We sell low-priced gear for camping, fishing and gardens, and our customers want a seat that they can carry for hours and set up anywhere.
Please design a telescoping stool: a round seat that draws out to sitting height and shuts down to a flat drum.

1. Volume: 200,000 a year. It sells on price, so cost matters more than finish.
2. Sitting height fully open: 400 to 500 mm. Lower heights are wanted too, in steps of 55 mm or less.
3. Shut: no more than 85 mm thick and 310 mm across, with everything that is fixed to it.
4. Seat: at least 230 mm across.
5. Mass: no more than 1.5 kg.
6. Load: one sitter of up to 100 kg, on level ground, for an hour at a time and in summer heat. People also sit off centre or on the front edge. The same sitter uses the lower heights.
7. Opening: one adult, no tools, no loose parts, under 10 seconds. The grips must stand a pull of 150 N, since grit can make it stiff.
8. Open, it can be picked up by the seat and moved without coming unlocked.
9. Shut, it stays shut while carried and is slung from the shoulder, leaving both hands free. The carrying gear stows on the stool.
10. Outdoors: rain, wet grass and grit. Water must run out by itself.

We have a plastics moulding shop with its own toolroom, and an assembly hall. Regular suppliers cover pressed and turned metal, tube, wire goods, extrusions, textiles and sewing, foam, fasteners, plating and printing.

# The design

## What the load asks for

A 100 kg sitter weighs 981 N, so I design for 1,000 N. There are four cases: centred, 68 mm off centre, on the front edge, and at a lower height. An hour's sitting matters as much as the peak, because cheap plastics creep.

## How many rings

The shut drum sets the ring height. At 75 mm thick, a 64.5 mm ring fits between a floor 5.5 mm above the ground and the seat. An overlap of 18 mm steadies each joint and leaves 46.5 mm of travel. Eight joints then give 75 + 8 × 46.5 = 447 mm.

Six joints in an 85 mm drum would travel 56.5 mm each and reach 424 mm. That is high enough, but the steps are over 55 mm. Seven joints of 53 mm would pass, at 81.5 mm shut and 452.5 mm open, with one mould fewer. I take eight, because the thinner drum leaves 10 mm for a deeper seat where seven joints leave 3.5 mm, and pay for the extra mould.

Each ring is 4.7 mm larger in radius than the one inside it. With their ribs, the feet run from 86.1 mm (sleeve) to 123.7 mm (bottom ring), so a 256 mm seat covers them all.

## Locking eight joints in one movement

| Joint | At this size | Result |
|---|---|---|
| Screw thread | To hold by friction of 0.15 at 100 mm radius, the lead is at most 2π × 100 × 0.15 = 94 mm, or half a turn a joint | Four turns in all; too slow, and grit jams it |
| Spring buttons | Two a joint, 16 in all | Each must be pressed to close; many small parts |
| Pins in hooked slots | 4.3 to 5.8° a joint | About 40° in all; chosen |

Each joint has 18 pins in six groups. A pin climbs its slot, a curved roof starts it sideways, the user's twist completes the 9 mm, and it drops behind a 1.4 mm lip. Load presses it deeper into the pocket. To close, the user holds the base down, lifts the seat against the spring, twists back and lets it down.

Every joint carries the whole load: 1,000 / 18 = 56 N a pin. On a 6.6 mm pin in a 2.8 mm wall that is 56 / (6.6 × 2.8) = 3 MPa of bearing pressure. Bending and notches raise the stress in the rings to an estimated 13 to 15 MPa.

The rings taper by 1°. Between one ring's ribs and the next wall there is 1.2 mm when nested and 0.4 mm when drawn out. They slide loosely and stand firmly.

## Getting the pins into closed slots

The slots must be closed at the foot, or a ring could drop through a raised neighbour. Each foot therefore has a bridge with a 1.7 mm groove behind it. A ring is pushed in from below and its pins snap over the last 0.7 mm (0.4 mm for the stiffer sleeve).

The price is a small overlap. If a joint is left nested above a raised one, its pins stand on these bridges. Unused rings must therefore stay in the base, where they stand on the floor.

## A spring that is never slack

Picked up open, the stool hangs from its seat, and its weight tries to lift the pins from their pockets. The whole stool weighs about 13 N, so I want 20 N at full height. A tension spring of 1.05 mm wire, 17.8 mm across, with 47.25 coils has a rate of 81,000 × 1.05⁴ / (8 × 16.75³ × 47.25) = 0.055 N/mm. Stretched by 361 mm, it pulls 20 N.

It is 77 mm long when free, but the eyes are only 63 mm apart in height when shut. I set the lower eye 44 mm off the axis. The distance becomes √(63.4² + 44²) = 77.2 mm, so the spring stays just taut.

## Grips, and staying shut

Each end has two finger wells, 25 mm across at 55 mm centres. The upper pair sits in a dial that turns 45°. In the shut stool this brings two lugs under ledges in the base, with 2.5 mm of overlap. Ramps let the lugs latch even if the dial is already at "locked".

The lower pair is in a separate finger disc that snaps into the base last. The spring can then be hooked in plain sight.

The strap is 25 mm webbing. It lies doubled round the skirt and lets out to about 1.3 m for the shoulder.

## Materials and processes

Moulding gives pins, slots, ribs and snaps in one shot, and 200,000 a year pays for the tools. Plain polypropylene is cheap, takes up almost no water and springs back from the snaps. Outdoors it needs a UV stabiliser. A glass-filled grade would creep less, but the snaps strain it by over 1%. The check below asks for it all the same in the seat, sleeve and rings.

| Piece | Material | Process | What it asks of the shape |
|---|---|---|---|
| Sleeve, seven rings, bottom ring | PP | Injection moulding, four slides | Pins and slots parallel to their slide; tapered bore |
| Seat | PP | Injection moulding, one slide | Four parallel rivet holes; thin ribs |
| Base | PP | Injection moulding, straight pull | Ledges open from below; feet cored from below |
| Dial, finger disc | PP | Injection moulding, two slides | Lugs face outward; drafted wells |
| Spring | Spring steel, blackened | Coiled | Open loops |
| Strap, two anchor tabs | Webbing | Printed and cut; tabs pierced | Both tab ends under the rivets |

Six slides would meet every slot group squarely, but they make nine larger tools. With four, the side groups lie aslant and a ring fits the next in only two of six positions. V-notches in the feet, and the bottom ring's wide tabs, mark them.

Bought: adjuster, buckle and loop in acetal, four 3 mm rivets with washers, ten 3.5 × 13 screws, and four large washers that keep the dial in.

## Order of assembly

1. Push ring 7 into the bottom ring from below, then each smaller ring, and last the sleeve.
2. Thread the strap through its fittings and tabs, sew its ends, rivet the tabs to the seat, drop in the dial and screw on its washers.
3. Set the seat on the sleeve and drive six screws from inside the column.
4. Hook the spring to the dial and snap on the base.
5. Draw the spring out through the base, hook it to the finger disc and press the disc in.

## Check against the brief

| Need | Verdict |
|---|---|
| Height, steps | Met: 447 mm, or up to 457 mm with the deeper seat, within 400 to 500 mm, in steps of 46.5 mm against 55 |
| Shut size | Met: 75 mm thick, under 280 mm across at the buckle; with the changes below, up to 85 mm thick and 300 mm across. The limits are 85 and 310 mm, so the deeper seat must leave some of its 10 mm for tolerances |
| Seat | Met: 256 mm against at least 230 |
| Mass | Met by estimate as drawn: about 1.3 kg; to be weighed. Missed with the changes below: PP with 30% glass is about a quarter heavier, and on 1 kg of seat, sleeve and rings that makes 1.3 + 0.25 = 1.55 kg, before the foot ring and deeper ribs. Glass content and walls must be chosen to stay within 1.5 kg |
| Centred load | Met at once by estimate: 15 MPa against a yield of about 30. For an hour in heat, not shown: PP bears about 16 MPa for lasting load, so the pin roots have only 16 / 15 = 1.07, which heat can use up. They need the glass-filled grade, and a test in heat |
| Off-centre load | Missed for an hour or in heat. Ring 1 buckles at an estimated 1.6 times 1,000 N at once, and creep uses that up. The sleeve and rings must go to glass-filled PP, for the pin roots too, with walls and snaps worked out anew for an hour on the front edge, at more cost and mass |
| Front edge | Missed for an hour: an estimated 21 MPa in the plate and 27 at a rib. Ring 1 is also bent more than at 68 mm: its peak stress grows by (1 + 2 × 125 / 88) / (1 + 2 × 68 / 88) = 1.5, which leaves almost none of the 1.6 even at once. The weight must also stay within the feet, about 125 mm from the axis. The seat needs this grade too, and deeper ribs, to be worked out within the drum's spare 10 mm. The base must have a foot ring 300 mm across, which brings the feet to 150 mm, beyond the seat's edge. Its ribs have to be worked out for the whole load on an arm of about 25 mm, and under the lip they can be only 8.5 mm high if fingers are to keep 25 mm. Weight outside the pins also tips each joint until the far pins have risen 2.6 mm to their roofs: 8 × 2.6 / (2 × 105) = 0.1 rad, a lean of 6° that carries the sitter some 20 mm further out. The pockets' headroom must be cut, and the foot ring worked out with the lean that is left |
| Lower heights | As at full height, with the unused rings in the base. Missed with a joint nested above a raised one: about 20 MPa in the bridges, 37 at their edges. The bridges must carry the sitter too, and be worked out with the snaps |
| Opening time | To be tested, also with grit in the joints. It takes no tools and has no loose parts |
| 150 N pull | To be tested. The finger disc should let go at 175 N or more, even without friction, but the base's six tabs and the dial's washers lie in the same path. The hold of both has to be worked out. The smooth wells give the fingers only a pinch grip, and need a ridge to pull on |
| Lifting by the seat | Met at full height, 20 N against 13, or against 15 if the changes bring the stool to 1.5 kg. Missed at the lowest steps: with one joint raised the spring pulls only 0.055 × 41 = 2 N, and with two 0.055 × 86 = 5 N, less than the base end weighs, so nested rings can slide out. A stainless constant-force spring of 20 N must replace the coiled one, to hold at every step; its room has to be worked out, and a swivel, since the joints and the dial would twist its strip |
| Staying shut | To be tested; only two detent arms keep the dial from turning. The seat has up to 2.2 mm of play on the bottom ring and the dial's legs only 0.5 mm at the ledges, so the seat may have to be centred by hand before the dial turns. The lock posts must get lead-ins at their sides, or the skirt a closer fit |
| Shoulder carrying | The strap lets out to about 1.3 m and stows round the skirt; its hold is to be tested |
| Drainage | Met: the column drains through the slots, the notches in the rings' feet and the gaps at the base's tabs. Closed wells in the dial would hold about 8 ml each, so each has a 5 mm hole. Water inside the base's collar could only seep out past a closed finger disc, so the disc has seven such holes, one for each pocket between its ribs and four beside them. Feet cored from above would hold about 10 ml in all, so they are cored from below |
| Cost | Not costed; 13 moulds, material, bought parts and assembly have to be priced |

Other trade-offs: a ring put in 60° off jams, because the rings are marked and not keyed; an assembly fixture must locate them by their notches. The spring's loops work at the limit allowed for the wire when every joint is lifted, and blackening alone does not keep rust off them; the stainless spring has to cure both. Fingers must be kept clear of the seat's lip on closing. A base wall that rose into the lip would shear them, so the base ends at its floor, 28 mm below the lip when shut. This costs some stiffness, and only the bottom ring's rim centres the shut seat. The seat still shuts within a finger's width of the rings' rims, and the new spring will pull it down with 20 N to the last, so a warning to keep fingers off the rings is printed on the strap. That does not remove the trap, which stays open: a guard, or a brake on the last of the travel, has to be worked out.

The model that follows does not yet have the glass-filled grade with its new walls and snaps, the seat's deeper ribs, the foot ring, the stronger bridges, the constant-force spring or the smaller changes named above. All must be made and proved before release.

design.py (build123d, millimetres) builds the pieces and their assembly, and ends with product, the parts list, where each made piece names the folder of its shop programs. Its other words: bodies: what moves as one, the first standing still; joins: how the copies of a body hold; joints: a tree, each at 0 in the pose drawn; after: joints that move first; holds_by: the pair that keeps a setting, or hand, or load; stops: copies that meet at the end of a range; followers: pushed along until they touch; springs: their two ends; order: each copy with the way it comes from, and how far; show: about six seconds of the product at work; seat: steadied by a rider; in_place: wound, tied or threaded where it sits; limbs: a latch, tab or flap that bends as part of its piece; carries: the load of its use; yearly: how many are made in a year; spec: the ratings, loads, sizes and flows of such a product; turn: leaves its place by turning.

FILE: design.py
"""Telescoping stool: nine nested rings with bayonet slots between a seat and a base."""
from math import asin, atan2, cos, degrees, radians, sin, tan

from build123d import *


# Column: ring 0 is the sleeve, ring 8 the bottom ring
JOINTS, GROUPS = 8, 6
SLEEVE_R, STEP = 85.4, 4.7  # outside of the wall at a ring's foot; the largest fits in the seat
RING_H, PITCH = 64.5, 46.5
CONE = tan(radians(1))
WALL = 2.8
RIB, BEAD, BEAD_W, BEAD_R = 0.7, 1.3, 2.4, 1
CREST_W, CREST_FOOT_W, CREST_R, NOTCH = 70, 74, 3, 13
SLOT_PITCH, SHIFT = 24, 9  # from slot to slot, and from a pocket to its slot
SLOT_W, PIN_D = 7.4, 6.6  # the slot is wider than its pin
PIN_Z, TAIL_W, TAIL_H = 6.5, 3.6, 6.2
LIP, LIFT, ROOF, ROOF_R = 1.4, 1.9, 8.8, 6
BORDER_L, BORDER_R, SIDE_RIB_X = 1.8, 2.4, 34
GROOVE, SNAP, SLEEVE_SNAP = 1.7, 0.7, 0.4  # pins enter by grooves behind the bridges at the slots' feet and snap over what is left, less on the stiff sleeve
LEAD, TAIL_LEAD, TAIL_RAMP = tan(radians(35)), 1.1, 3  # ramps on the dial's lugs and on a pin's tail
INDEX_W, INDEX_H = 8, 3  # V-notches in a ring's foot, which go in line with those of the next ring
TAB_WIDTHS, TAB_H, TAB_BARB = (18, 14, 14), 4.2, 1.3  # two opposite tabs are wider and key the base; the whole panel gives for a tab
SLEEVE_H, FLANGE_R = 52.5, 68
POCKET_Z, NOTCH_Z = PIN_Z + PITCH, RING_H - NOTCH
CELLS = (-SLOT_PITCH, 0, SLOT_PITCH)
# The moulds have four slides for the six groups, so slots and pins of the side groups pass through the wall aslant
# A slide and the one opposite: its turn from -y, and where its arc begins and ends, as (a group's angle, x in that group)
SLIDES = ((0, (-60, SLOT_PITCH / 2), (30, 0)), (90, (-60, 0), (30, SLOT_PITCH / 2)))
REACH, FAR = 16, 200  # of a slide's punches, to each side of the wall; and of its outline

# Base
BASE_R, BASE_H, BASE_EDGE, RIM_R = 127.4, 38.5, 1.8, 0.8  # only the lock posts are this high; the edge ends at the floor, to leave room for fingers under the seat's lip
SKIN, PLATE, PLAY = 2.2, 2.5, 0.3  # side walls, flat walls and running clearance
DRAFT = tan(radians(0.75))
FEET, FOOT_H, FOOT_FROM, FOOT_W = 24, 3, 80, 10  # they run from under the sleeve out to the wall
GUARD_Z = 0.5  # the wall comes down this near to the ground, and shields the tabs
FLOOR_Z = FOOT_H + PLATE

# Seat, measured down from its top
SEAT_R, SEAT_EDGE, SKIRT_H = 128, 3.5, 31
FLARE, WAVES, WAVE_LOW, WAVE_HIGH = 2, 10, 41.5, 37.5
CLOSED_H = 75
SEAT_T, OVERHANG_T, RIBS, RIB_T = 3, 4.5, 24, 1.8  # the top is thickest where it leaves the column
SPIRAL_T, SPIRAL_H = 2.8, 15  # six spiral ribs carry the overhang, and lie in the rings' notches when the stool is closed
SPIRAL = ((79, 1.5), (98, -14.3), (129, -42))  # three (radius, angle) on a rib's arc
SCREWS, SCREW_AT, PILOT_D, SCREW_HOLE, BOSS_D = 6, 75, 2.8, 4, 7.5  # for 3.5 mm thread-forming screws
PILOT_FLOOR, SPIGOT_H = 3, 4  # two spigots between the screws key the sleeve
DECK = CLOSED_H - FLOOR_Z - SLEEVE_H  # depth of the collar, and of the ribs that stand on the sleeve
OPEN_H = CLOSED_H + JOINTS * PITCH

# Dial and finger disc, measured in from their faces
DIAL_R, DIAL_T, DIAL_GAP = 60, 2.6, 0.6
WELL_D, WELL_X, WELL_H = 25, 27.5, 18
COLLAR_R, WELL_T = 53, 2
DRAIN_D, DRAIN_AT = 5, 46  # holes in the dial's wells, and in the finger disc's plate
WEB_H, WEB_L, CROSS_L, CROSS_PITCH = 16.5, 81, 90, 44  # the dial's frame of ribs with a screw boss at each corner, and two ribs across it
BOSS_H, BOSS_AT = DECK + PLAY, degrees(atan2(WEB_L / 2, WELL_X))
KEEPER_D, KEEPER_HOLE, KEEPER_T = 15, 4.3, 1.25  # standard large washers on the bosses reach behind the collar
DIAL_TURN, CLICK_W, CLICK_T, CLICK_R, CLICK = 45, 8, 1.4, 1, 0.5  # two opposite detents
LEG_R, LEG_W, LUG, LEDGE_W, LEDGE_T = 47.5, 18, 3, 32, 3  # transport lock
LEDGE_Z = BASE_H - LEDGE_T
CLIP_R, CLIP_W, CLIP_L, CLIP_BARB = 52.6, 24, 20, 1.4  # the finger disc's snap legs
BRACE_X, BRACE_H = 8, 8  # two ribs run from leg to leg through its wells, and are this high at the legs

WIRE, SPRING_D, COILS, SPRING_FREE = 1.05, 17.8, 47.25, 77  # 20 N at full height
EYE_L, EYE_T, EYE_H, EYE_W, EYE_Z = 9, 2.4, 8.5, 3, 4.9  # a lug on each disc; the loop bears at EYE_Z
LOOP_Z = EYE_Z - WIRE / 2 - 0.1  # the middle of the wire there
# The dial's eye is on the axis and the finger disc's is off it, so the spring stays taut in the closed stool, whichever way round the pieces go in
EYE_X, EYE_AT = 44, 30  # off the axis, and degrees from a lock post

# Strap: standard 25 mm webbing and its fittings; a bar lies (off the skirt, along it)
STRAP_W, STRAP_T, STRAP_Z = 25, 1, 17.5
LAYER = STRAP_T + 0.1
BAR_R, RAIL_W, RAIL_T, THUMB = 1.5, 2.5, 3.5, 6
ADJUSTER_AT, ADJUSTER_BARS = -3, ((2.6, 0), (4.6, -9.5), (4.6, 9.5))
BUCKLE_AT, BUCKLE_BARS = 30, ((4.5, 0), (5, -9), (4, 11))
LOOP_BARS = ((3.9, 0), BUCKLE_BARS[2])
ANCHORS = (54, 70)  # of the buckle's tab and the loop's
LOOP_AT = sum(ANCHORS) - BUCKLE_AT
SEWN_AT, TAIL_AT = -23, 10  # where the strap's two ends lie
RIVET_D, RIVET_HOLE, RIVET_PITCH, RIVET_EDGE = 3, 3.2, 12, 10
SKIRT_HOLE, WASHER_T, GRIP = 3.4, 0.5, 4.9


def radius(n):
    return SLEEVE_R + n * STEP


def level(n):
    return FLOOR_Z + (JOINTS - n) * PITCH


def bearing(n):
    """The radius at which ring n carries the pins of the ring inside it."""
    return radius(n) - CONE * POCKET_Z - 1


def twist(n):
    """Degrees that ring n turns in the next ring, from the pockets to the slots."""
    return round(degrees(SHIFT / bearing(n + 1)), 1)


LOCK_AT = sum(twist(n) for n in range(JOINTS)) - DIAL_TURN  # where the dial points when the closed stool is locked
DISC_PLACE = Pos(0, 0, FOOT_H) * Rot(Z=LOCK_AT + 90 + EYE_AT) * Rot(X=180)
SPRING_FROM, SPRING_TO = (DISC_PLACE * Pos(EYE_X, 0, -LOOP_Z)).position, Vector(0, 0, OPEN_H - LOOP_Z)
SPRING_WAY = SPRING_TO - SPRING_FROM
SPRING_L = round(SPRING_WAY.length, 1)


def turned(*points, lean=0):
    """A solid of revolution through (r, z) points; it narrows upward by lean."""
    with BuildPart() as body:
        with BuildSketch(Plane.XZ):
            Polygon(*[(r and r - lean * z, z) for r, z in points], align=None)
        revolve()
    return body.part


def band(r0, r1, z0, z1, lean=CONE):
    return turned((r0, z0), (r1, z0), (r1, z1), (r0, z1), lean=lean)


def finger(section, width, z0, z1, x=0):
    """A strip of a turned section on the -y side: width at z0, and drafted toward z1."""
    tip = width / 2 - abs(z1 - z0) * DRAFT
    with BuildPart() as strip:
        with BuildSketch(Plane.XZ):
            Polygon((x - width / 2, z0), (x + width / 2, z0), (x + tip, z1), (x - tip, z1), align=None)
        extrude(amount=2 * SEAT_R, dir=(0, -1, 0))
        add(section, mode=Mode.INTERSECT)
    return strip.part


# The column. Angles count from the way of a slide that draws toward -y.

def angle_of(n, group, x):
    """Degrees round ring n to a place x from the middle of a group."""
    return group + degrees(asin(x / bearing(n)))


def across(n, angle):
    return bearing(n) * sin(radians(angle))


def groups(slide):
    return [a for a in (k * 360 / GROUPS - slide[0] for k in range(GROUPS // -2, GROUPS // 2)) if slide[1][0] <= a <= slide[2][0]]


def pockets(n, slide):
    return [angle_of(n, a, x) - twist(n - 1) / 2 for a in groups(slide) for x in CELLS if slide[1] < (a, x) < slide[2]]


def slant(angle):
    """Pins and pockets that lie well aslant are narrowed, so that they still look round on the wall."""
    return cos(radians(angle)) if abs(angle) > 25 else 1


def slot_width(n, angle):
    """Across the slide, for the slot beside the pocket at an angle."""
    lean = cos(radians(angle + twist(n - 1)))
    return PIN_D * slant(angle) * lean / cos(radians(angle)) + (SLOT_W - PIN_D) / lean


def wedge(n, slide):
    """The space round ring n that belongs to a slide."""
    with BuildPart() as body:
        with BuildSketch():
            Polygon((0, 0), *[Vector(0, -4 * SEAT_R).rotate(Axis.Z, angle_of(n, *end)) for end in slide[1:]], align=None)
        extrude(amount=2 * RING_H, both=True)
    return body.part


def crests(n, slide, inset=0, low=NOTCH_Z, high=RING_H):
    """The top edge of ring n: a crest over each group, and notches between."""
    corners = ((-CREST_FOOT_W / 2, low), (-CREST_W / 2, high), (CREST_W / 2, high), (CREST_FOOT_W / 2, low))
    edge = [(across(n, angle_of(n, a, x)), z) for a in groups(slide) for x, z in corners]
    with BuildSketch(Plane.XZ) as outline:
        Polygon((FAR, -10), (FAR, low), *edge[::-1], (-FAR, low), (-FAR, -10), align=None)
        fillet([v for v in outline.vertices() if abs(v.X) < SEAT_R], CREST_R)
        if inset:
            offset(amount=-inset)
    return outline


def hoop(inner, outer, height):
    """A ring's wall with a rounded top edge."""
    with BuildPart() as body:
        add(band(inner, outer, 0, height))
        fillet(body.edges().group_by(Axis.Z)[-1].sort_by(SortBy.RADIUS)[-1], BEAD_R)
    return body.part


def hook(n, angle):
    """A slot, its cam roof, and the pocket behind a lip; the seated pin is at the origin."""
    shift, width = across(n, angle + twist(n - 1)) - across(n, angle), slot_width(n, angle)
    half, floor = SLOT_W * slant(angle) / 2, -PIN_D / 2
    with BuildSketch() as outline:
        with Locations((-half, floor + half)):
            Rectangle(half + shift + width / 2, ROOF - floor - half, align=Align.MIN)
        fillet(outline.vertices().group_by(Axis.Y)[-1].sort_by(Axis.X)[-1], ROOF_R * slant(angle))
        fillet(outline.vertices().group_by(Axis.Y)[-1].sort_by(Axis.X)[0], half)
        with Locations((0, floor + half)):
            Circle(half)
        with Locations((0, floor + LIP)):
            Rectangle(shift, half, align=Align.MIN)
        with Locations((shift, floor - PITCH)):
            SlotOverall(PITCH + half + width / 2, width, rotation=90, align=(Align.MIN, Align.CENTER))
        fillet(outline.vertices().filter_by_position(Axis.Y, floor + LIP - 0.01, floor + LIP + 0.01), 0.5)
    return outline.sketch


def punch(n, angle, z, outline):
    """An outline at the wall of ring n, carried along the slide; it is short, and its draft is left off."""
    with BuildPart() as body:
        with BuildSketch(Plane.XZ.offset(bearing(n) * cos(radians(angle)) - REACH)), Locations((across(n, angle), z)):
            add(outline)
        extrude(amount=2 * REACH, dir=(0, -1, 0))
    return body.part


def grooves(n, slide):
    """The pins' way in, behind the bridges at the slots' feet."""
    r = radius(n) - WALL
    section = band(r - 1, r + GROOVE, 0, PIN_Z)
    return [finger(section, slot_width(n, a) - 0.2, 0, PIN_Z, across(n, a + twist(n - 1))) for a in pockets(n, slide)]


def pins(n, slide):
    """Round pins that go right through the next ring. A tail's ramp leads over the bridge; its square top stops on the roof."""
    root, top, solids = radius(n) - 0.3, PIN_Z + TAIL_H + 0.1, []
    tip = radius(n + 1) - WALL + GROOVE + (SNAP if n else SLEEVE_SNAP)
    ramp = turned((root, 0), (tip, 0), (tip, top - TAIL_RAMP), (tip - TAIL_LEAD, top), (root, top), lean=CONE)
    for a in pockets(n + 1, slide):
        with BuildSketch() as outline:
            SlotOverall(PIN_D, PIN_D * slant(a), rotation=90)
            SlotOverall(TAIL_H, TAIL_W * slant(a), rotation=90, align=(Align.MIN, Align.CENTER))
        solids.append(punch(n + 1, a, PIN_Z, outline.sketch) & ramp)
    return solids


def index_notches():
    """On +x and -x: a ring fits the next in two of the six positions."""
    with BuildPart() as notches:
        with BuildSketch(Plane.YZ):
            Polygon((-INDEX_W / 2, 0), (INDEX_W / 2, 0), (0, INDEX_H), align=None)
        extrude(amount=SEAT_R, both=True)
    return notches.part


def tab(width):
    """It snaps through the base; its sides slant, so that any slide draws off it."""
    r, catch = radius(JOINTS), -PLATE - 0.2
    with BuildPart() as body:
        with BuildSketch(), Locations((0, r - WALL - 0.5)):
            Trapezoid(width, 2 * WALL, 58, align=(Align.CENTER, Align.MIN))
        extrude(amount=-TAB_H, taper=1)
        add(turned((r - WALL, 0), (r, 0), (r, catch), (r + TAB_BARB, catch), (r + TAB_BARB, catch - 0.4), (r - 0.2, -TAB_H), (r - WALL + 0.3, -TAB_H)), mode=Mode.INTERSECT)
    return body.part


def slots(n, slide):
    return [punch(n, a, POCKET_Z, hook(n, a)) for a in pockets(n, slide)]


def all_round(feature, n):
    """The solids of a feature of ring n, for all four slides."""
    return [Rot(Z=slide[0] + half) * solid for slide in SLIDES for solid in feature(n, slide) for half in (0, 180)]


def ring_sector(n, slide):
    """The wall of ring n as far as one slide forms it, with its bead and ribs."""
    r, inside_bead = radius(n), crests(n, slide, BEAD_W)
    ribs = [(a + twist(n - 1), -SLOT_W / 2 - BORDER_L, SLOT_W / 2 + BORDER_R) for a in pockets(n, slide)]
    ribs += [(angle_of(n, a, -SIDE_RIB_X), -BORDER_L / 2, BORDER_L / 2) for a in groups(slide)]
    with BuildPart() as sector:
        extrude(crests(n, slide, 0, NOTCH_Z - BEAD_R - 0.2, RING_H + 0.2).sketch, 2 * r, dir=(0, -1, 0))
        add(hoop(r - STEP, r + BEAD + 0.05, NOTCH_Z))
        add(hoop(r - WALL, r + BEAD, RING_H) & wedge(n, slide), mode=Mode.INTERSECT)
        with BuildPart(mode=Mode.SUBTRACT):  # leaves the bead
            extrude(inside_bead.sketch, 2 * r, dir=(0, -1, 0))
            add(band(0, r + RIB, -10, RING_H), mode=Mode.SUBTRACT)
        with BuildPart(mode=Mode.SUBTRACT):  # leaves the ribs, which fade into the crests
            with BuildSketch(Plane.XZ):
                add(inside_bead.sketch_local)
                for a, *sides in ribs:
                    left, right = [across(n, angle_of(n, a, x)) for x in sides]
                    with Locations(((left + right) / 2, 0)):
                        Rectangle(right - left, 3 * RING_H, mode=Mode.SUBTRACT)
            extrude(amount=2 * r, dir=(0, -1, 0))
            add(turned((0, -10), (r, -10), (r, NOTCH_Z - 3), (r + 2 * RIB, RING_H), (0, RING_H), lean=CONE), mode=Mode.SUBTRACT)
    return sector.part


def make_ring(n):
    r, sectors = radius(n), [ring_sector(n, slide) for slide in SLIDES]
    with BuildPart() as ring:
        for slide, sector in zip(SLIDES, sectors):
            with PolarLocations(0, 2, slide[0]):
                add(sector)
        with PolarLocations(r - WALL / 2 - 0.3, GROUPS), Locations((0, 0, NOTCH_Z)):  # a pip in each notch
            add(turned((0, -1), (1.1, -1), (1, 1.4), (0.5, 2.2), (0, 2.2)))
        if n < JOINTS:
            add(all_round(pins, n))
        else:
            with PolarLocations(0, 2, 90):
                add([Rot(Z=k * 360 / GROUPS) * tab(width) for k, width in enumerate(TAB_WIDTHS)])
        add(all_round(slots, n) + all_round(grooves, n) + [index_notches()] * (n < JOINTS), mode=Mode.SUBTRACT)
    return ring.part


def make_sleeve():
    """The innermost ring: plain, with a flange for the seat."""
    r = radius(0) + RIB
    with BuildPart() as sleeve:
        add(turned((r - WALL, 0), (r, 0), (r, SLEEVE_H), (FLANGE_R, SLEEVE_H), (FLANGE_R, SLEEVE_H - WALL), (r - WALL, SLEEVE_H - WALL), lean=CONE))
        add(all_round(pins, 0))
        add(index_notches(), mode=Mode.SUBTRACT)
        with Locations((0, 0, SLEEVE_H)):
            with PolarLocations(SCREW_AT, SCREWS):
                Hole(SCREW_HOLE / 2, 2 * WALL)
            with PolarLocations(SCREW_AT, 2, 90):
                Hole(BOSS_D / 2, 2 * WALL)
    return sleeve.part


# Dial and finger disc, and their sockets in seat and base. The face of a disc is at z = 0.

def underside(r):
    """A point of a disc's back, which is a flat cone."""
    return r, -DIAL_T - DRAFT * (DIAL_R - r)


def bore(depth):
    return COLLAR_R - DRAFT * (depth - DIAL_T)


def socket(depth):
    """The room for a disc: a recess, a ledge and a bore."""
    return turned((0, 10), (DIAL_R + DIAL_GAP + 0.3, 10), underside(DIAL_R + DIAL_GAP), underside(COLLAR_R), (bore(depth), -depth), (0, -depth))


def collar(depth):
    """The wall round a socket."""
    rim, ledge = DIAL_R + DIAL_GAP + SKIN, -DIAL_T - PLATE
    return turned((0, -1), (rim + 0.2, -1), (rim, ledge), (COLLAR_R + SKIN, ledge), (bore(depth) + SKIN, -depth), (0, -depth))


def stops():
    """Ribs in the seat's collar, which the dial's bosses meet at the ends of its turn."""
    top, side, inner = -DIAL_T - 1, (BOSS_D + SKIN) / 2, LEG_R + 1
    section = turned((inner + 0.3, top), (COLLAR_R + 1, top), (COLLAR_R + 1, -DECK), (inner, -DECK))
    return [Rot(Z=half + a) * finger(section, SKIN + 0.4, -DECK, top, x) for half in (90, 270) for a, x in ((BOSS_AT, side), (-BOSS_AT - DIAL_TURN, -side))]


def boss(height):
    return band(0, BOSS_D / 2, -height, -1, -DRAFT)


def pilot(height):
    return Pos(0, 0, -height) * band(0, PILOT_D / 2, 0, height - PILOT_FLOOR, CONE / 2)


def eye_core(length=COLLAR_R + 2):
    """The way of the flat core that opens the spring's eye, along a disc's back."""
    with BuildPart() as core:
        with BuildSketch(Plane.XZ.offset(EYE_T)):
            Rectangle(EYE_W, 2 * EYE_Z)
        extrude(amount=-length - EYE_T, taper=-1.5)
    return core.part


def finger_plate(features, eye_x=0, wells_at=0):
    """A disc with two finger wells, and with these features and the spring's eye on its back."""
    with BuildPart() as plate:
        add(turned((0, 0), (DIAL_R - 0.1, 0), underside(DIAL_R), underside(EYE_L), (0, underside(EYE_L)[1])))
        fillet(plate.edges().group_by(Axis.Z)[-1], 0.8)
    with BuildPart() as disc:
        with BuildSketch(Plane.XY.offset(-1)), Locations((eye_x, 0)):
            Rectangle(EYE_L, EYE_T)
        extrude(amount=1 - EYE_H, taper=0.75)
        add(features)
        add(Pos(eye_x, 0) * eye_core(), mode=Mode.SUBTRACT)
        add(plate.part)
        for mode, wall, top in ((Mode.ADD, WELL_T, -1), (Mode.SUBTRACT, 0, 0)):  # finger wells
            with BuildPart(mode=mode) as wells:
                with BuildSketch(Plane.XY.offset(top)), PolarLocations(WELL_X, 2, wells_at):
                    Circle(WELL_D / 2 + wall)
                extrude(amount=-WELL_H - wall - top, taper=2)
                fillet(wells.edges().group_by(Axis.Z)[0], 3 + wall)
        fillet([e for e in disc.edges().group_by(Axis.Z)[-1] if e.radius < WELL_D], 1)
    return disc.part


def make_finger_disc():
    """It snaps into the base from outside, after the spring is hooked to it."""
    r, foot = CLIP_R, -CLIP_L - 4
    clip = turned((r - SKIN - 0.3, -1), (r, -1), (r, -CLIP_L), (r + CLIP_BARB, -CLIP_L), (r + CLIP_BARB, -CLIP_L - 1), (r - 0.4, foot), (r - SKIN + 0.2, foot))
    # The ribs keep a pull in the wells from dishing the plate and swinging the barbs off their ledges
    brace = turned((0, -1), (r - 1, -1), (r - 1, -BRACE_H), (WELL_X + WELL_D / 2 + WELL_T, -WEB_H), (0, -WEB_H))
    with BuildPart() as clips, PolarLocations(0, 2):
        add(finger(clip, CLIP_W, -1, foot))
        add([finger(brace, RIB_T, -1, -WEB_H, x) for x in (-BRACE_X, BRACE_X)])
    with BuildPart() as disc:
        add(finger_plate(clips.part, EYE_X, 90))
        for at, count in ((0, 1), (DRAIN_AT, 6)):  # the ribs, wells and legs close off three pockets, and each has its drain
            with PolarLocations(at, count, 30):
                Cylinder(DRAIN_D / 2, 4 * DIAL_T, mode=Mode.SUBTRACT)
    return disc.part


LUG_Z = LEDGE_Z - 2 * PLAY - CLOSED_H
NOSE_AT = bore(DECK) - PLAY - CLICK_R

def make_dial():
    with BuildPart() as back:
        # Ribs and screw bosses
        with BuildSketch(Plane.XY.offset(-1)):
            with GridLocations(2 * WELL_X, 0, 2, 1):
                Rectangle(RIB_T, WEB_L)
            with GridLocations(0, WEB_L, 1, 2):
                Rectangle(2 * WELL_X + RIB_T, RIB_T)
            with GridLocations(0, CROSS_PITCH, 1, 2):
                Rectangle(CROSS_L, SKIN)
        extrude(amount=1 - WEB_H, taper=0.75)
        with GridLocations(2 * WELL_X, WEB_L, 2, 2):
            add(boss(BOSS_H))
        # Two springy lock legs; if the stool is shut with the dial at "locked", their ramps latch them under the ledges
        foot = LUG_Z - 1 - (LUG + 1) / LEAD
        leg = turned((LEG_R - 3, -1), (LEG_R, -1), (LEG_R, LUG_Z), (LEG_R + LUG, LUG_Z), (LEG_R + LUG, LUG_Z - 1), (LEG_R - 1, foot), (LEG_R - 2.2, foot))
        with PolarLocations(0, 2):
            add(finger(leg, LEG_W, -1, foot))
        # Detent arms with round noses
        face = NOSE_AT + 0.3
        arm = turned((face - CLICK_T - 0.15, -1), (face + 0.15, -1), (face, -DECK), (face - CLICK_T, -DECK))
        with PolarLocations(0, 2, 90):
            add(finger(arm, CLICK_W, -1, -DECK))
        with PolarLocations(NOSE_AT, 2):
            add(band(0, CLICK_R + DRAFT * DECK, -DECK, -1, -DRAFT))
    with BuildPart() as dial:
        add(finger_plate(back.part))
        with GridLocations(2 * WELL_X, WEB_L, 2, 2):
            add(pilot(BOSS_H), mode=Mode.SUBTRACT)
        with GridLocations(2 * WELL_X, 0, 2, 1), Locations((0, 0, -WELL_H)):  # drains
            Cylinder(DRAIN_D / 2, 3 * WELL_T, mode=Mode.SUBTRACT)
    return dial.part


# Seat and base

def rivet_places(angle, out=0):
    """At a strap anchor, out from the inside of the skirt; z points outward."""
    depths = (STRAP_Z - RIVET_PITCH / 2, STRAP_Z + RIVET_PITCH / 2)
    return [Rot(Z=angle) * Pos(SEAT_R - SKIN - DRAFT * (SKIRT_H + PLATE - d) + out, 0, -d) * Rot(Y=90) for d in depths]

def rivet_cores(length=2 * SKIN):
    """The four holes in the skirt lie parallel, for one slide."""
    places = [Location(place.position) * Rot(Z=sum(ANCHORS) / 2) for anchor in ANCHORS for place in rivet_places(anchor, SKIN / 2)]
    with BuildPart() as cores, Locations(*places), Locations((-SKIN, 0)):
        Cylinder(SKIRT_HOLE / 2, length, rotation=(0, 90, 0), align=(Align.CENTER, Align.CENTER, Align.MIN))
    return cores.part


def seat_blank():
    """The outside of the seat."""
    lip = SEAT_R + FLARE
    with BuildPart() as blank:
        with BuildSketch(Plane.XZ) as section:
            Polygon((0, 0), (0, -WAVE_LOW), (lip, -WAVE_LOW), (lip - 0.2, -SKIRT_H), (SEAT_R, -SKIRT_H), (SEAT_R - DRAFT * SKIRT_H, 0), align=None)
            fillet(section.vertices().sort_by_distance((lip, 0))[0], SEAT_EDGE)
            fillet(section.vertices().sort_by_distance((lip, -SKIRT_H))[0], 1.5)
        revolve()
    return blank.part


def spiral(r0, r1):
    with BuildPart() as rib:
        with BuildSketch(Plane.XY.offset(-SEAT_T + 0.5)):
            with BuildLine() as line:
                ThreePointArc(*[Vector(r, 0).rotate(Axis.Z, a) for r, a in SPIRAL])
            SlotArc(line.edge(), SPIRAL_T)
        extrude(amount=SPIRAL_H - SEAT_T + 0.5, dir=(0, 0, -1), taper=0.6)
        add(band(r0, r1, -DECK, 0, 0), mode=Mode.INTERSECT)
    return rib.part


def make_seat():
    inner, step, r = SEAT_R - SKIN, SKIRT_H + PLATE, radius(0) + RIB - CONE * SLEEVE_H
    half, low = (SEAT_R + FLARE / 2) * sin(radians(180 / WAVES)), -WAVE_LOW - 0.1
    with BuildPart() as wave:
        with BuildSketch(Plane.XZ.offset(inner - 10)):
            with BuildLine():
                Spline((-half, low), (0, -WAVE_HIGH), (half, low), tangents=((1, 0), (1, 0)))
                Polyline((half, low), (half, low - 2), (-half, low - 2), (-half, low))
            make_face()
        extrude(amount=20, dir=(0, -1, 0))
    with BuildPart() as seat:
        add(seat_blank())
        with BuildSketch(Plane.XZ) as section:
            # The lip widens downward and guides itself over the bottom ring; a wall inside stands on the sleeve
            Polygon((0, -SEAT_T), (0, -WAVE_LOW), (SEAT_R + 0.7, -WAVE_LOW), (SEAT_R, -step), (inner, -step), (inner - DRAFT * (step - SEAT_T), -SEAT_T),
                    (r + 15, -OVERHANG_T), (r + 0.15, -OVERHANG_T), (r, -DECK), (r - WALL + 0.3, -DECK), (r - WALL + 0.15, -SEAT_T), align=None)
            fillet(section.vertices().sort_by_distance((inner, 0))[0], 1.5)
            fillet(section.vertices().sort_by_distance((r, 0))[:2], 0.8)
        revolve(mode=Mode.SUBTRACT)
        with PolarLocations(0, WAVES, 180 / WAVES):
            add(wave.part, mode=Mode.SUBTRACT)
        # Underside: collar, ribs, screw bosses and spigots
        add(collar(DECK))
        with PolarLocations(0, GROUPS):
            add(spiral(r - WALL / 2, inner + SKIN / 2))
        with PolarLocations(0, RIBS):
            add(finger(band(COLLAR_R + 1, r - 1, -DECK, -1, 0), RIB_T, -1, -DECK))
        for count, first, height in ((SCREWS, 0, DECK), (2, 90, DECK + SPIGOT_H)):
            with PolarLocations(SCREW_AT, count, first):
                add(boss(height))
                add(pilot(height), mode=Mode.SUBTRACT)
        add(socket(DECK + 1), mode=Mode.SUBTRACT)
        # The dial's stops, and pips that hold its detents at both ends
        add(stops())
        for a in (-1.6, 1.6 - DIAL_TURN):
            with BuildSketch(Plane.XY.offset(-DECK)), PolarLocations(NOSE_AT + 2 * CLICK_R - CLICK, 2, a):
                Circle(CLICK_R)
            extrude(amount=2)
        add(rivet_cores(), mode=Mode.SUBTRACT)
    return seat.part


def make_base():
    r, top, under, inner = radius(JOINTS), FOOT_H - BASE_H, FOOT_H - LEDGE_Z, BASE_R - SKIN - DRAFT * BASE_H
    with BuildPart() as base:
        with BuildSketch(Plane.XZ) as section:
            Polygon((0, FOOT_H), (inner, FOOT_H), (inner + 0.1, GUARD_Z), (inner + SKIN, GUARD_Z), (BASE_R, FLOOR_Z), (0, FLOOR_Z), align=None)
            fillet(section.vertices().sort_by_distance((BASE_R, 0))[0], BASE_EDGE)
            fillet(section.vertices().sort_by_distance((BASE_R, FLOOR_Z))[0], RIM_R)
        revolve()
        # Feet cored from below, windows with a lead-in for the tabs, the collar, and two posts with lock ledges
        for mode, wall, z, depth in ((Mode.ADD, 0, FOOT_H, FOOT_H), (Mode.SUBTRACT, PLATE, 0, -FOOT_H)):
            with BuildSketch(Plane.XY.offset(z)):
                with PolarLocations(FOOT_FROM + wall, FEET, 180 / FEET):
                    SlotOverall(BASE_R / 2, FOOT_W - 2 * wall, align=(Align.MIN, Align.CENTER))
                Circle(inner + 1 - wall, mode=Mode.INTERSECT)
            extrude(amount=-depth, taper=10, mode=mode)
        window = turned((r - WALL - TAB_BARB, 0), (r + 0.1, 0), (r + 0.1, FOOT_H + 1), (r + TAB_BARB, FLOOR_Z), (r - WALL - TAB_BARB, FLOOR_Z))
        with PolarLocations(0, 2, 90):
            add([Rot(Z=k * 360 / GROUPS) * finger(window, width + PLAY, FLOOR_Z, 0) for k, width in enumerate(TAB_WIDTHS)], mode=Mode.SUBTRACT)
        post = turned((COLLAR_R - 2, -DIAL_T - 1), (COLLAR_R + SKIN + 0.6, -DIAL_T - 1), (bore(-top) + SKIN + 0.3, top), (LEG_R + 1.7, top), (LEG_R + 0.6, top + 1.5), (LEG_R + 0.5, under))
        with Locations(DISC_PLACE):
            add(collar(CLIP_L + LEDGE_T))
            with PolarLocations(0, 2, 90 + EYE_AT):
                add(finger(post, LEDGE_W, -DIAL_T - 1, top))
            add(socket(-under), mode=Mode.SUBTRACT)
            with PolarLocations(0, 2):  # the finger disc's barbs drop into notches, which keep it from turning
                add(finger(band(LEG_R, DIAL_R, top, 0.2 - CLIP_L, 0), CLIP_W + 2 * PLAY, top, 0.2 - CLIP_L), mode=Mode.SUBTRACT)
    return base.part


def make_spring():
    return band(SPRING_D / 2 - WIRE, SPRING_D / 2, 0, SPRING_L, 0)


# The strap; its middle is at z = 0

def beside(angle, off, along):
    """A point off the skirt, and along it counter-clockwise from an angle."""
    return Vector(SEAT_R + off, along).rotate(Axis.Z, angle)


def lead(*guides):
    """The middle line of webbing led round guides (centre, radius); a positive radius turns it left."""
    runs = []
    for (a, ra), (b, rb) in zip(guides, guides[1:]):
        way = (b - a).normalized().rotate(Axis.Z, -degrees(asin((rb - ra) / (b - a).length)))
        right = way.rotate(Axis.Z, -90)
        runs.append((a + right * ra, b + right * rb, way))
    with BuildLine() as line:
        for (start, end, way), after in zip(runs, runs[1:] + [None]):
            Line(start, end)
            if after:
                TangentArc(end, after[0], tangent=way)
    return line.wire()


SKIRT, NEAR = SEAT_R + STRAP_T / 2, BAR_R + STRAP_T / 2  # the webbing's middle on the skirt and on a bar


def strap_line():
    """One end is sewn round the adjuster's middle bar. The strap runs round the skirt to the loop, back through the adjuster, and
    into the buckle; its tail is turned over and sewn. Sliding the adjuster to the loop lets it out to 1.3 m. Stitches and the printed warning are left off."""
    middle, front, rear = [beside(ADJUSTER_AT, *bar) for bar in ADJUSTER_BARS]
    turn, grip, _ = [beside(BUCKLE_AT, *bar) for bar in BUCKLE_BARS]
    axis, far, hem = Vector(), NEAR + LAYER, 1.5 * STRAP_T
    seam, over = beside(SEWN_AT + 8, 10 + LAYER + 0.1 - SEAT_R, 0), SKIRT - 10  # the layers swell over the sewn end
    sewn = (beside(SEWN_AT, STRAP_T / 2 + 0.01, 0), 0), (axis, SKIRT), (middle, -NEAR)
    out = (front, far), (seam, -over), (axis, -SKIRT), (beside(LOOP_AT, *LOOP_BARS[0]), NEAR)
    back = (axis, SKIRT + LAYER), (seam, over + LAYER), (front, -NEAR), (middle, far), (rear, -NEAR), (axis, SKIRT), (turn, -NEAR)
    tail = (grip, NEAR), (axis, -SKIRT - LAYER), (beside(TAIL_AT, STRAP_T / 2 + LAYER + hem + 0.1, 0), hem), (beside(TAIL_AT + 5, STRAP_T / 2 + 2 * LAYER, 0), 0)
    return lead(*sewn, *out, *back, *tail)


def tab_line():
    """Folded round the rear bar of buckle or loop, with both ends under the rivets."""
    under, over = [(beside(ANCHORS[0], STRAP_T / 2 + off, RIVET_EDGE), 0) for off in (0, LAYER)]
    return lead(under, (Vector(), -SKIRT), (beside(BUCKLE_AT, *BUCKLE_BARS[2]), NEAR), (Vector(), SKIRT + LAYER), over)


def webbing(line):
    with BuildPart() as web:
        with BuildSketch(Plane(line @ 0, x_dir=(0, 0, 1), z_dir=line % 0)):
            Rectangle(STRAP_W, STRAP_T)
        sweep(path=line)
    return web.part


def make_strap():
    return webbing(strap_line())


def make_anchor_tab():
    with BuildPart() as anchor_tab:
        add(webbing(tab_line()))
        with Locations(*[Pos(0, 0, STRAP_Z) * place for place in rivet_places(ANCHORS[0])]):
            Cylinder(RIVET_HOLE / 2, 4 * GRIP, mode=Mode.SUBTRACT)
    return anchor_tab.part


# Bought parts

def fitting(bars, thumb=0):
    """Bars between two rails, for 25 mm webbing; x points off the skirt. The gripping edges are left off."""
    first, last, inside = min(y for _, y in bars), max(y for _, y in bars), STRAP_W + 1
    with BuildPart() as frame:
        with BuildSketch(Plane.YZ.offset(FLARE + PLAY)):
            with Locations(((first + last - thumb) / 2, 0)):
                RectangleRounded(last - first + thumb + 2 * RAIL_W, inside + 2 * RAIL_W, 2)
            Rectangle(3 * inside, inside, mode=Mode.SUBTRACT)
        extrude(amount=RAIL_T + thumb / 2)
        fillet(frame.faces().filter_by(Axis.X).edges(), 0.6)
        with Locations(*bars):
            Cylinder(BAR_R, inside + 0.8)
        if thumb:
            with Locations((FLARE + RAIL_T + thumb / 2 - 1.4, first - thumb / 2 - 1.6)):
                Box(2, thumb, inside + RAIL_W)
    return frame.part


def make_adjuster():
    return fitting(ADJUSTER_BARS)


def make_buckle():
    return fitting(BUCKLE_BARS, THUMB)


def make_loop():
    """On the far side."""
    return fitting(LOOP_BARS)


def make_rivet():
    """A solid rivet as set."""
    with BuildPart() as rivet:
        with BuildSketch(Plane.XZ):
            with BuildLine():
                TangentArc((0, 1.8), (2.6, 0), tangent=(1, 0))
                Polyline((2.6, 0), (RIVET_D / 2, 0), (RIVET_D / 2, -GRIP), (2.6, -GRIP))
                TangentArc((0, -GRIP - 1.8), (2.6, -GRIP), tangent=(1, 0))
                Line((0, -GRIP - 1.8), (0, 1.8))
            make_face()
        revolve()
    return rivet.part


def make_washer():
    return band(RIVET_HOLE / 2, 3.5, 0, WASHER_T, 0)


def make_keeper():
    return band(KEEPER_HOLE / 2, KEEPER_D / 2, 0, KEEPER_T, 0)


def make_screw():
    """A 3.5 x 13 thread-forming screw."""
    return turned((0, -13), (0.35, -13), (1.75, -10.2), (1.75, 0), (3.3, 0), (3.3, 1.7), (2.25, 2.9), (0, 2.9))


if __name__ == "__main__":
    top, belt = Pos(0, 0, OPEN_H), Pos(0, 0, OPEN_H - STRAP_Z)
    far_end = belt * Rot(Z=sum(ANCHORS)) * Rot(X=180)
    screw, keeper, washer, rivet, anchor_tab = make_screw(), make_keeper(), make_washer(), make_rivet(), make_anchor_tab()
    on_bosses = [top * Pos(0, 0, -BOSS_H) * corner * Rot(X=180) for corner in GridLocations(2 * WELL_X, WEB_L, 2, 2)]
    on_flange = [top * Pos(0, 0, -DECK - WALL) * place * Rot(X=180) for place in PolarLocations(SCREW_AT, SCREWS)]
    assembly = Compound(children=[
        Location() * make_base(),  # Base-1
        DISC_PLACE * make_finger_disc(),  # Finger disc-1
        Pos(0, 0, level(8)) * make_ring(8),  # Bottom ring-1
        Pos(0, 0, level(7)) * make_ring(7),  # Ring 7-1
        Pos(0, 0, level(6)) * make_ring(6),  # Ring 6-1
        Pos(0, 0, level(5)) * make_ring(5),  # Ring 5-1
        Pos(0, 0, level(4)) * make_ring(4),  # Ring 4-1
        Pos(0, 0, level(3)) * make_ring(3),  # Ring 3-1
        Pos(0, 0, level(2)) * make_ring(2),  # Ring 2-1
        Pos(0, 0, level(1)) * make_ring(1),  # Ring 1-1
        Pos(0, 0, level(0)) * make_sleeve(),  # Sleeve-1
        top * make_seat(),  # Seat-1
        top * make_dial(),  # Dial-1
        Plane(SPRING_FROM, SPRING_WAY.cross(Vector(1, -5)), SPRING_WAY).location * make_spring(),  # Spring-1
        belt * make_strap(),  # Strap-1
        belt * anchor_tab,  # Anchor tab-1
        far_end * anchor_tab,  # Anchor tab-2
        belt * Rot(Z=ADJUSTER_AT) * Pos(SEAT_R, 0) * make_adjuster(),  # Adjuster-1
        belt * Rot(Z=BUCKLE_AT) * Pos(SEAT_R, 0) * make_buckle(),  # Buckle-1
        far_end * Rot(Z=BUCKLE_AT) * Pos(SEAT_R, 0) * make_loop(),  # Loop-1
        *[top * place * washer for anchor in ANCHORS for place in rivet_places(anchor, GRIP - WASHER_T)],  # Washer
        *[top * place * rivet for anchor in ANCHORS for place in rivet_places(anchor, GRIP)],  # Long rivet
        *[place * keeper for place in on_bosses],  # Keeper
        *[place * screw for place in [place * Pos(0, 0, KEEPER_T) for place in on_bosses] + on_flange],  # Screw
    ])

GREEN, BLACK = "#5ee62c plastic", "#2c2c2c plastic"
UP, DOWN = [0, 0, 1], [0, 0, -1]
RINGS = ["Sleeve", *[f"Ring {n}" for n in range(1, JOINTS)], "Bottom ring"]
BODIES = ["seat", *[f"ring {n}" for n in range(1, JOINTS)], "base"]
STAGES = range(JOINTS - 1, -1, -1)  # stage n lets ring n move in ring n + 1
CLICKS, CLICK_ROOT = {"right click": 0, "left click": 180}, Vector(NOSE_AT, 0, -DIAL_T - 0.5)


def copies(name, first, count):
    return [f"{name}-{first + k}" for k in range(count)]


def made(names, material, finish):
    return {name: {"folder": name.lower().replace(" ", "_"), "material": material, "finish": finish} for name in names}


def outward(angle):
    return Vector(1, 0).rotate(Axis.Z, angle)


def all_slide(mm):
    return {f"stage {n}.slide": mm for n in STAGES}


def all_turn(part):
    return {f"stage {n}.turn": part * twist(n) for n in STAGES}


product = {
    "name": "Telescoping stool",
    "yearly": 200000,
    "pieces": {
        **made(["Base", "Finger disc", "Seat", "Dial"], "PP", GREEN),
        **made(RINGS, "PP", BLACK),
        **made(["Spring"], "spring steel", "blackened steel"),
        **made(["Strap", "Anchor tab"], "fabric", "black fabric"),
        "Adjuster": {"bought": "three-bar slide for 25 mm webbing", "material": "acetal (POM)", "finish": BLACK, "grams": 2},
        "Buckle": {"bought": "ladder-lock buckle for 25 mm webbing", "material": "acetal (POM)", "finish": BLACK, "grams": 3},
        "Loop": {"bought": "rectangular loop for 25 mm webbing", "material": "acetal (POM)", "finish": BLACK, "grams": 1},
        "Washer": {"bought": "ISO7089 M3"},
        "Long rivet": {"bought": f"RIVET {RIVET_D}x{GRIP}"},
        "Keeper": {"bought": f"large washer {KEEPER_HOLE} x {KEEPER_D} x {KEEPER_T}", "material": "mild steel S235", "finish": "zinc steel", "grams": 1.6},
        "Screw": {"bought": "TAPPING 3.5x13"},
    },
    "bodies": {
        "base": ["Base-1", "Bottom ring-1", "Finger disc-1"],
        **{BODIES[n]: [f"{RINGS[n]}-1"] for n in STAGES if n},
        # The strap slips off the skirt for carrying, and its adjuster slides along it; here they stay with the seat
        "seat": ["Sleeve-1", "Seat-1", "Strap-1", "Adjuster-1", "Buckle-1", "Loop-1", *copies("Anchor tab", 1, 2),
                 *copies("Screw", 5, SCREWS), *copies("Washer", 1, 4), *copies("Long rivet", 1, 4)],
        "dial": ["Dial-1", *copies("Keeper", 1, 4), *copies("Screw", 1, 4)],
    },
    "joins": [
        # A ring is pushed in by hand, its pins in the next ring's grooves, until they snap past the bridges; then they run free in the slots
        *[[f"{RINGS[n]}-1", f"{RINGS[n + 1]}-1", "snap"] for n in STAGES],
        ["Bottom ring-1", "Base-1", "snap"],
        ["Finger disc-1", "Base-1", "snap"],
    ],
    "joints": [
        # A pin lifts over its lip, turns to the slot, and slides down it.
        # LIFT is where the cam roof meets it over the slot; over the pocket it can rise 2.6
        *[{"name": f"stage {n}", "type": "turn-slide", "on": BODIES[n + 1], "moves": BODIES[n], "at": [0, 0, level(n) + PIN_Z], "axis": UP,
           "range": {"slide": [-PITCH, LIFT], "turn": [0, twist(n)]}, "after": {f"stage {n}.slide": LIFT, f"stage {n}.turn": twist(n)},
           "holds_by": [f"{RINGS[n]}-1", f"{RINGS[n + 1]}-1"]} for n in STAGES],
        # In the closed stool this turns the dial's lugs under the base's ledges
        {"name": "lock", "type": "hinge", "on": "seat", "moves": "dial", "at": [0, 0, OPEN_H], "axis": DOWN, "range": [0, DIAL_TURN], "holds_by": ["Dial-1", "Seat-1"]},
    ],
    "limbs": [{"name": name, "of": "Dial-1", "box": [root - (3, 5, DECK), root + (3, 5, 0)], "at": root + (0, 0, OPEN_H), "axis": outward(a + 90), "range": [0, 3]}
              for name, a in CLICKS.items() for root in [CLICK_ROOT.rotate(Axis.Z, a)]],
    "followers": [{"joint": name, "between": [name, "Seat-1"], "toward": -1} for name in CLICKS],
    "stops": [
        *[{"joint": f"stage {n}.slide", "at": at, "between": [f"{RINGS[n]}-1", f"{RINGS[n + 1]}-1"]} for n in STAGES for at in (-PITCH, LIFT)],
        *[{"joint": "lock", "at": a, "between": ["Dial-1", "Seat-1"]} for a in (0, DIAL_TURN)],
    ],
    "springs": [{"copy": "Spring-1", "from": ["base", SPRING_FROM], "to": ["dial", SPRING_TO]}],
    "order": [  # the stool is built with its rings nested, and is drawn out afterwards
        {"put": ["Bottom ring-1"]},
        *[{"put": [f"{RINGS[n]}-1"], "from": DOWN, "travel": level(n) + RING_H, "turn": {"at": [0, 0, 0], "axis": UP, "angle": twist(n)}} for n in STAGES],
        {"group": "seat", "steps": [
            {"put": ["Seat-1"]},
            {"put": ["Adjuster-1"], "from": outward(ADJUSTER_AT), "travel": 20},
            {"put": ["Buckle-1"], "from": outward(BUCKLE_AT), "travel": 20},
            {"put": ["Loop-1"], "from": outward(LOOP_AT), "travel": 20},
            {"put": copies("Anchor tab", 1, 2), "in_place": "threaded"},
            {"put": ["Strap-1"], "in_place": "threaded"},
            # Each rivet goes in from inside the skirt, and is set over its washer; it is drawn as set
            *[{"put": copies(name, 1 + 2 * k, 2), "from": side * outward(anchor), "travel": 10}
              for k, anchor in enumerate(ANCHORS) for name, side in (("Washer", 1), ("Long rivet", -1))],
            {"put": ["Dial-1"], "from": UP, "travel": 60},
            {"put": copies("Keeper", 1, 4), "from": DOWN, "travel": 40},
            {"put": copies("Screw", 1, 4), "from": DOWN, "travel": 40}]},
        {"put": ["@seat"], "from": UP, "travel": 60},
        {"put": copies("Screw", 5, SCREWS), "from": DOWN, "travel": OPEN_H},
        # The spring is hooked to the dial, drawn out through the base, and hooked to the finger disc before that is pressed in
        {"put": ["Spring-1"], "from": DOWN, "travel": OPEN_H},
        {"put": ["Base-1"], "from": DOWN, "travel": 50},
        {"put": ["Finger disc-1"], "from": DOWN, "travel": 40},
    ],
    "show": [
        {"move": all_slide(LIFT), "seconds": 0.3}, {"move": all_turn(1), "seconds": 0.7}, {"move": all_slide(-PITCH), "seconds": 1.5},
        {"move": {"lock": DIAL_TURN}, "seconds": 0.6}, {"move": {"lock": 0}, "seconds": 0.6},
        {"move": all_slide(LIFT), "seconds": 1.5}, {"move": all_turn(0), "seconds": 0.7}, {"move": all_slide(0), "seconds": 0.3},
    ],
    "carries": [{"on": ["Seat-1", "Dial-1"], "newtons": 1000}],
    "spec": {"size": [None, None, OPEN_H], "grams": 1250},
}
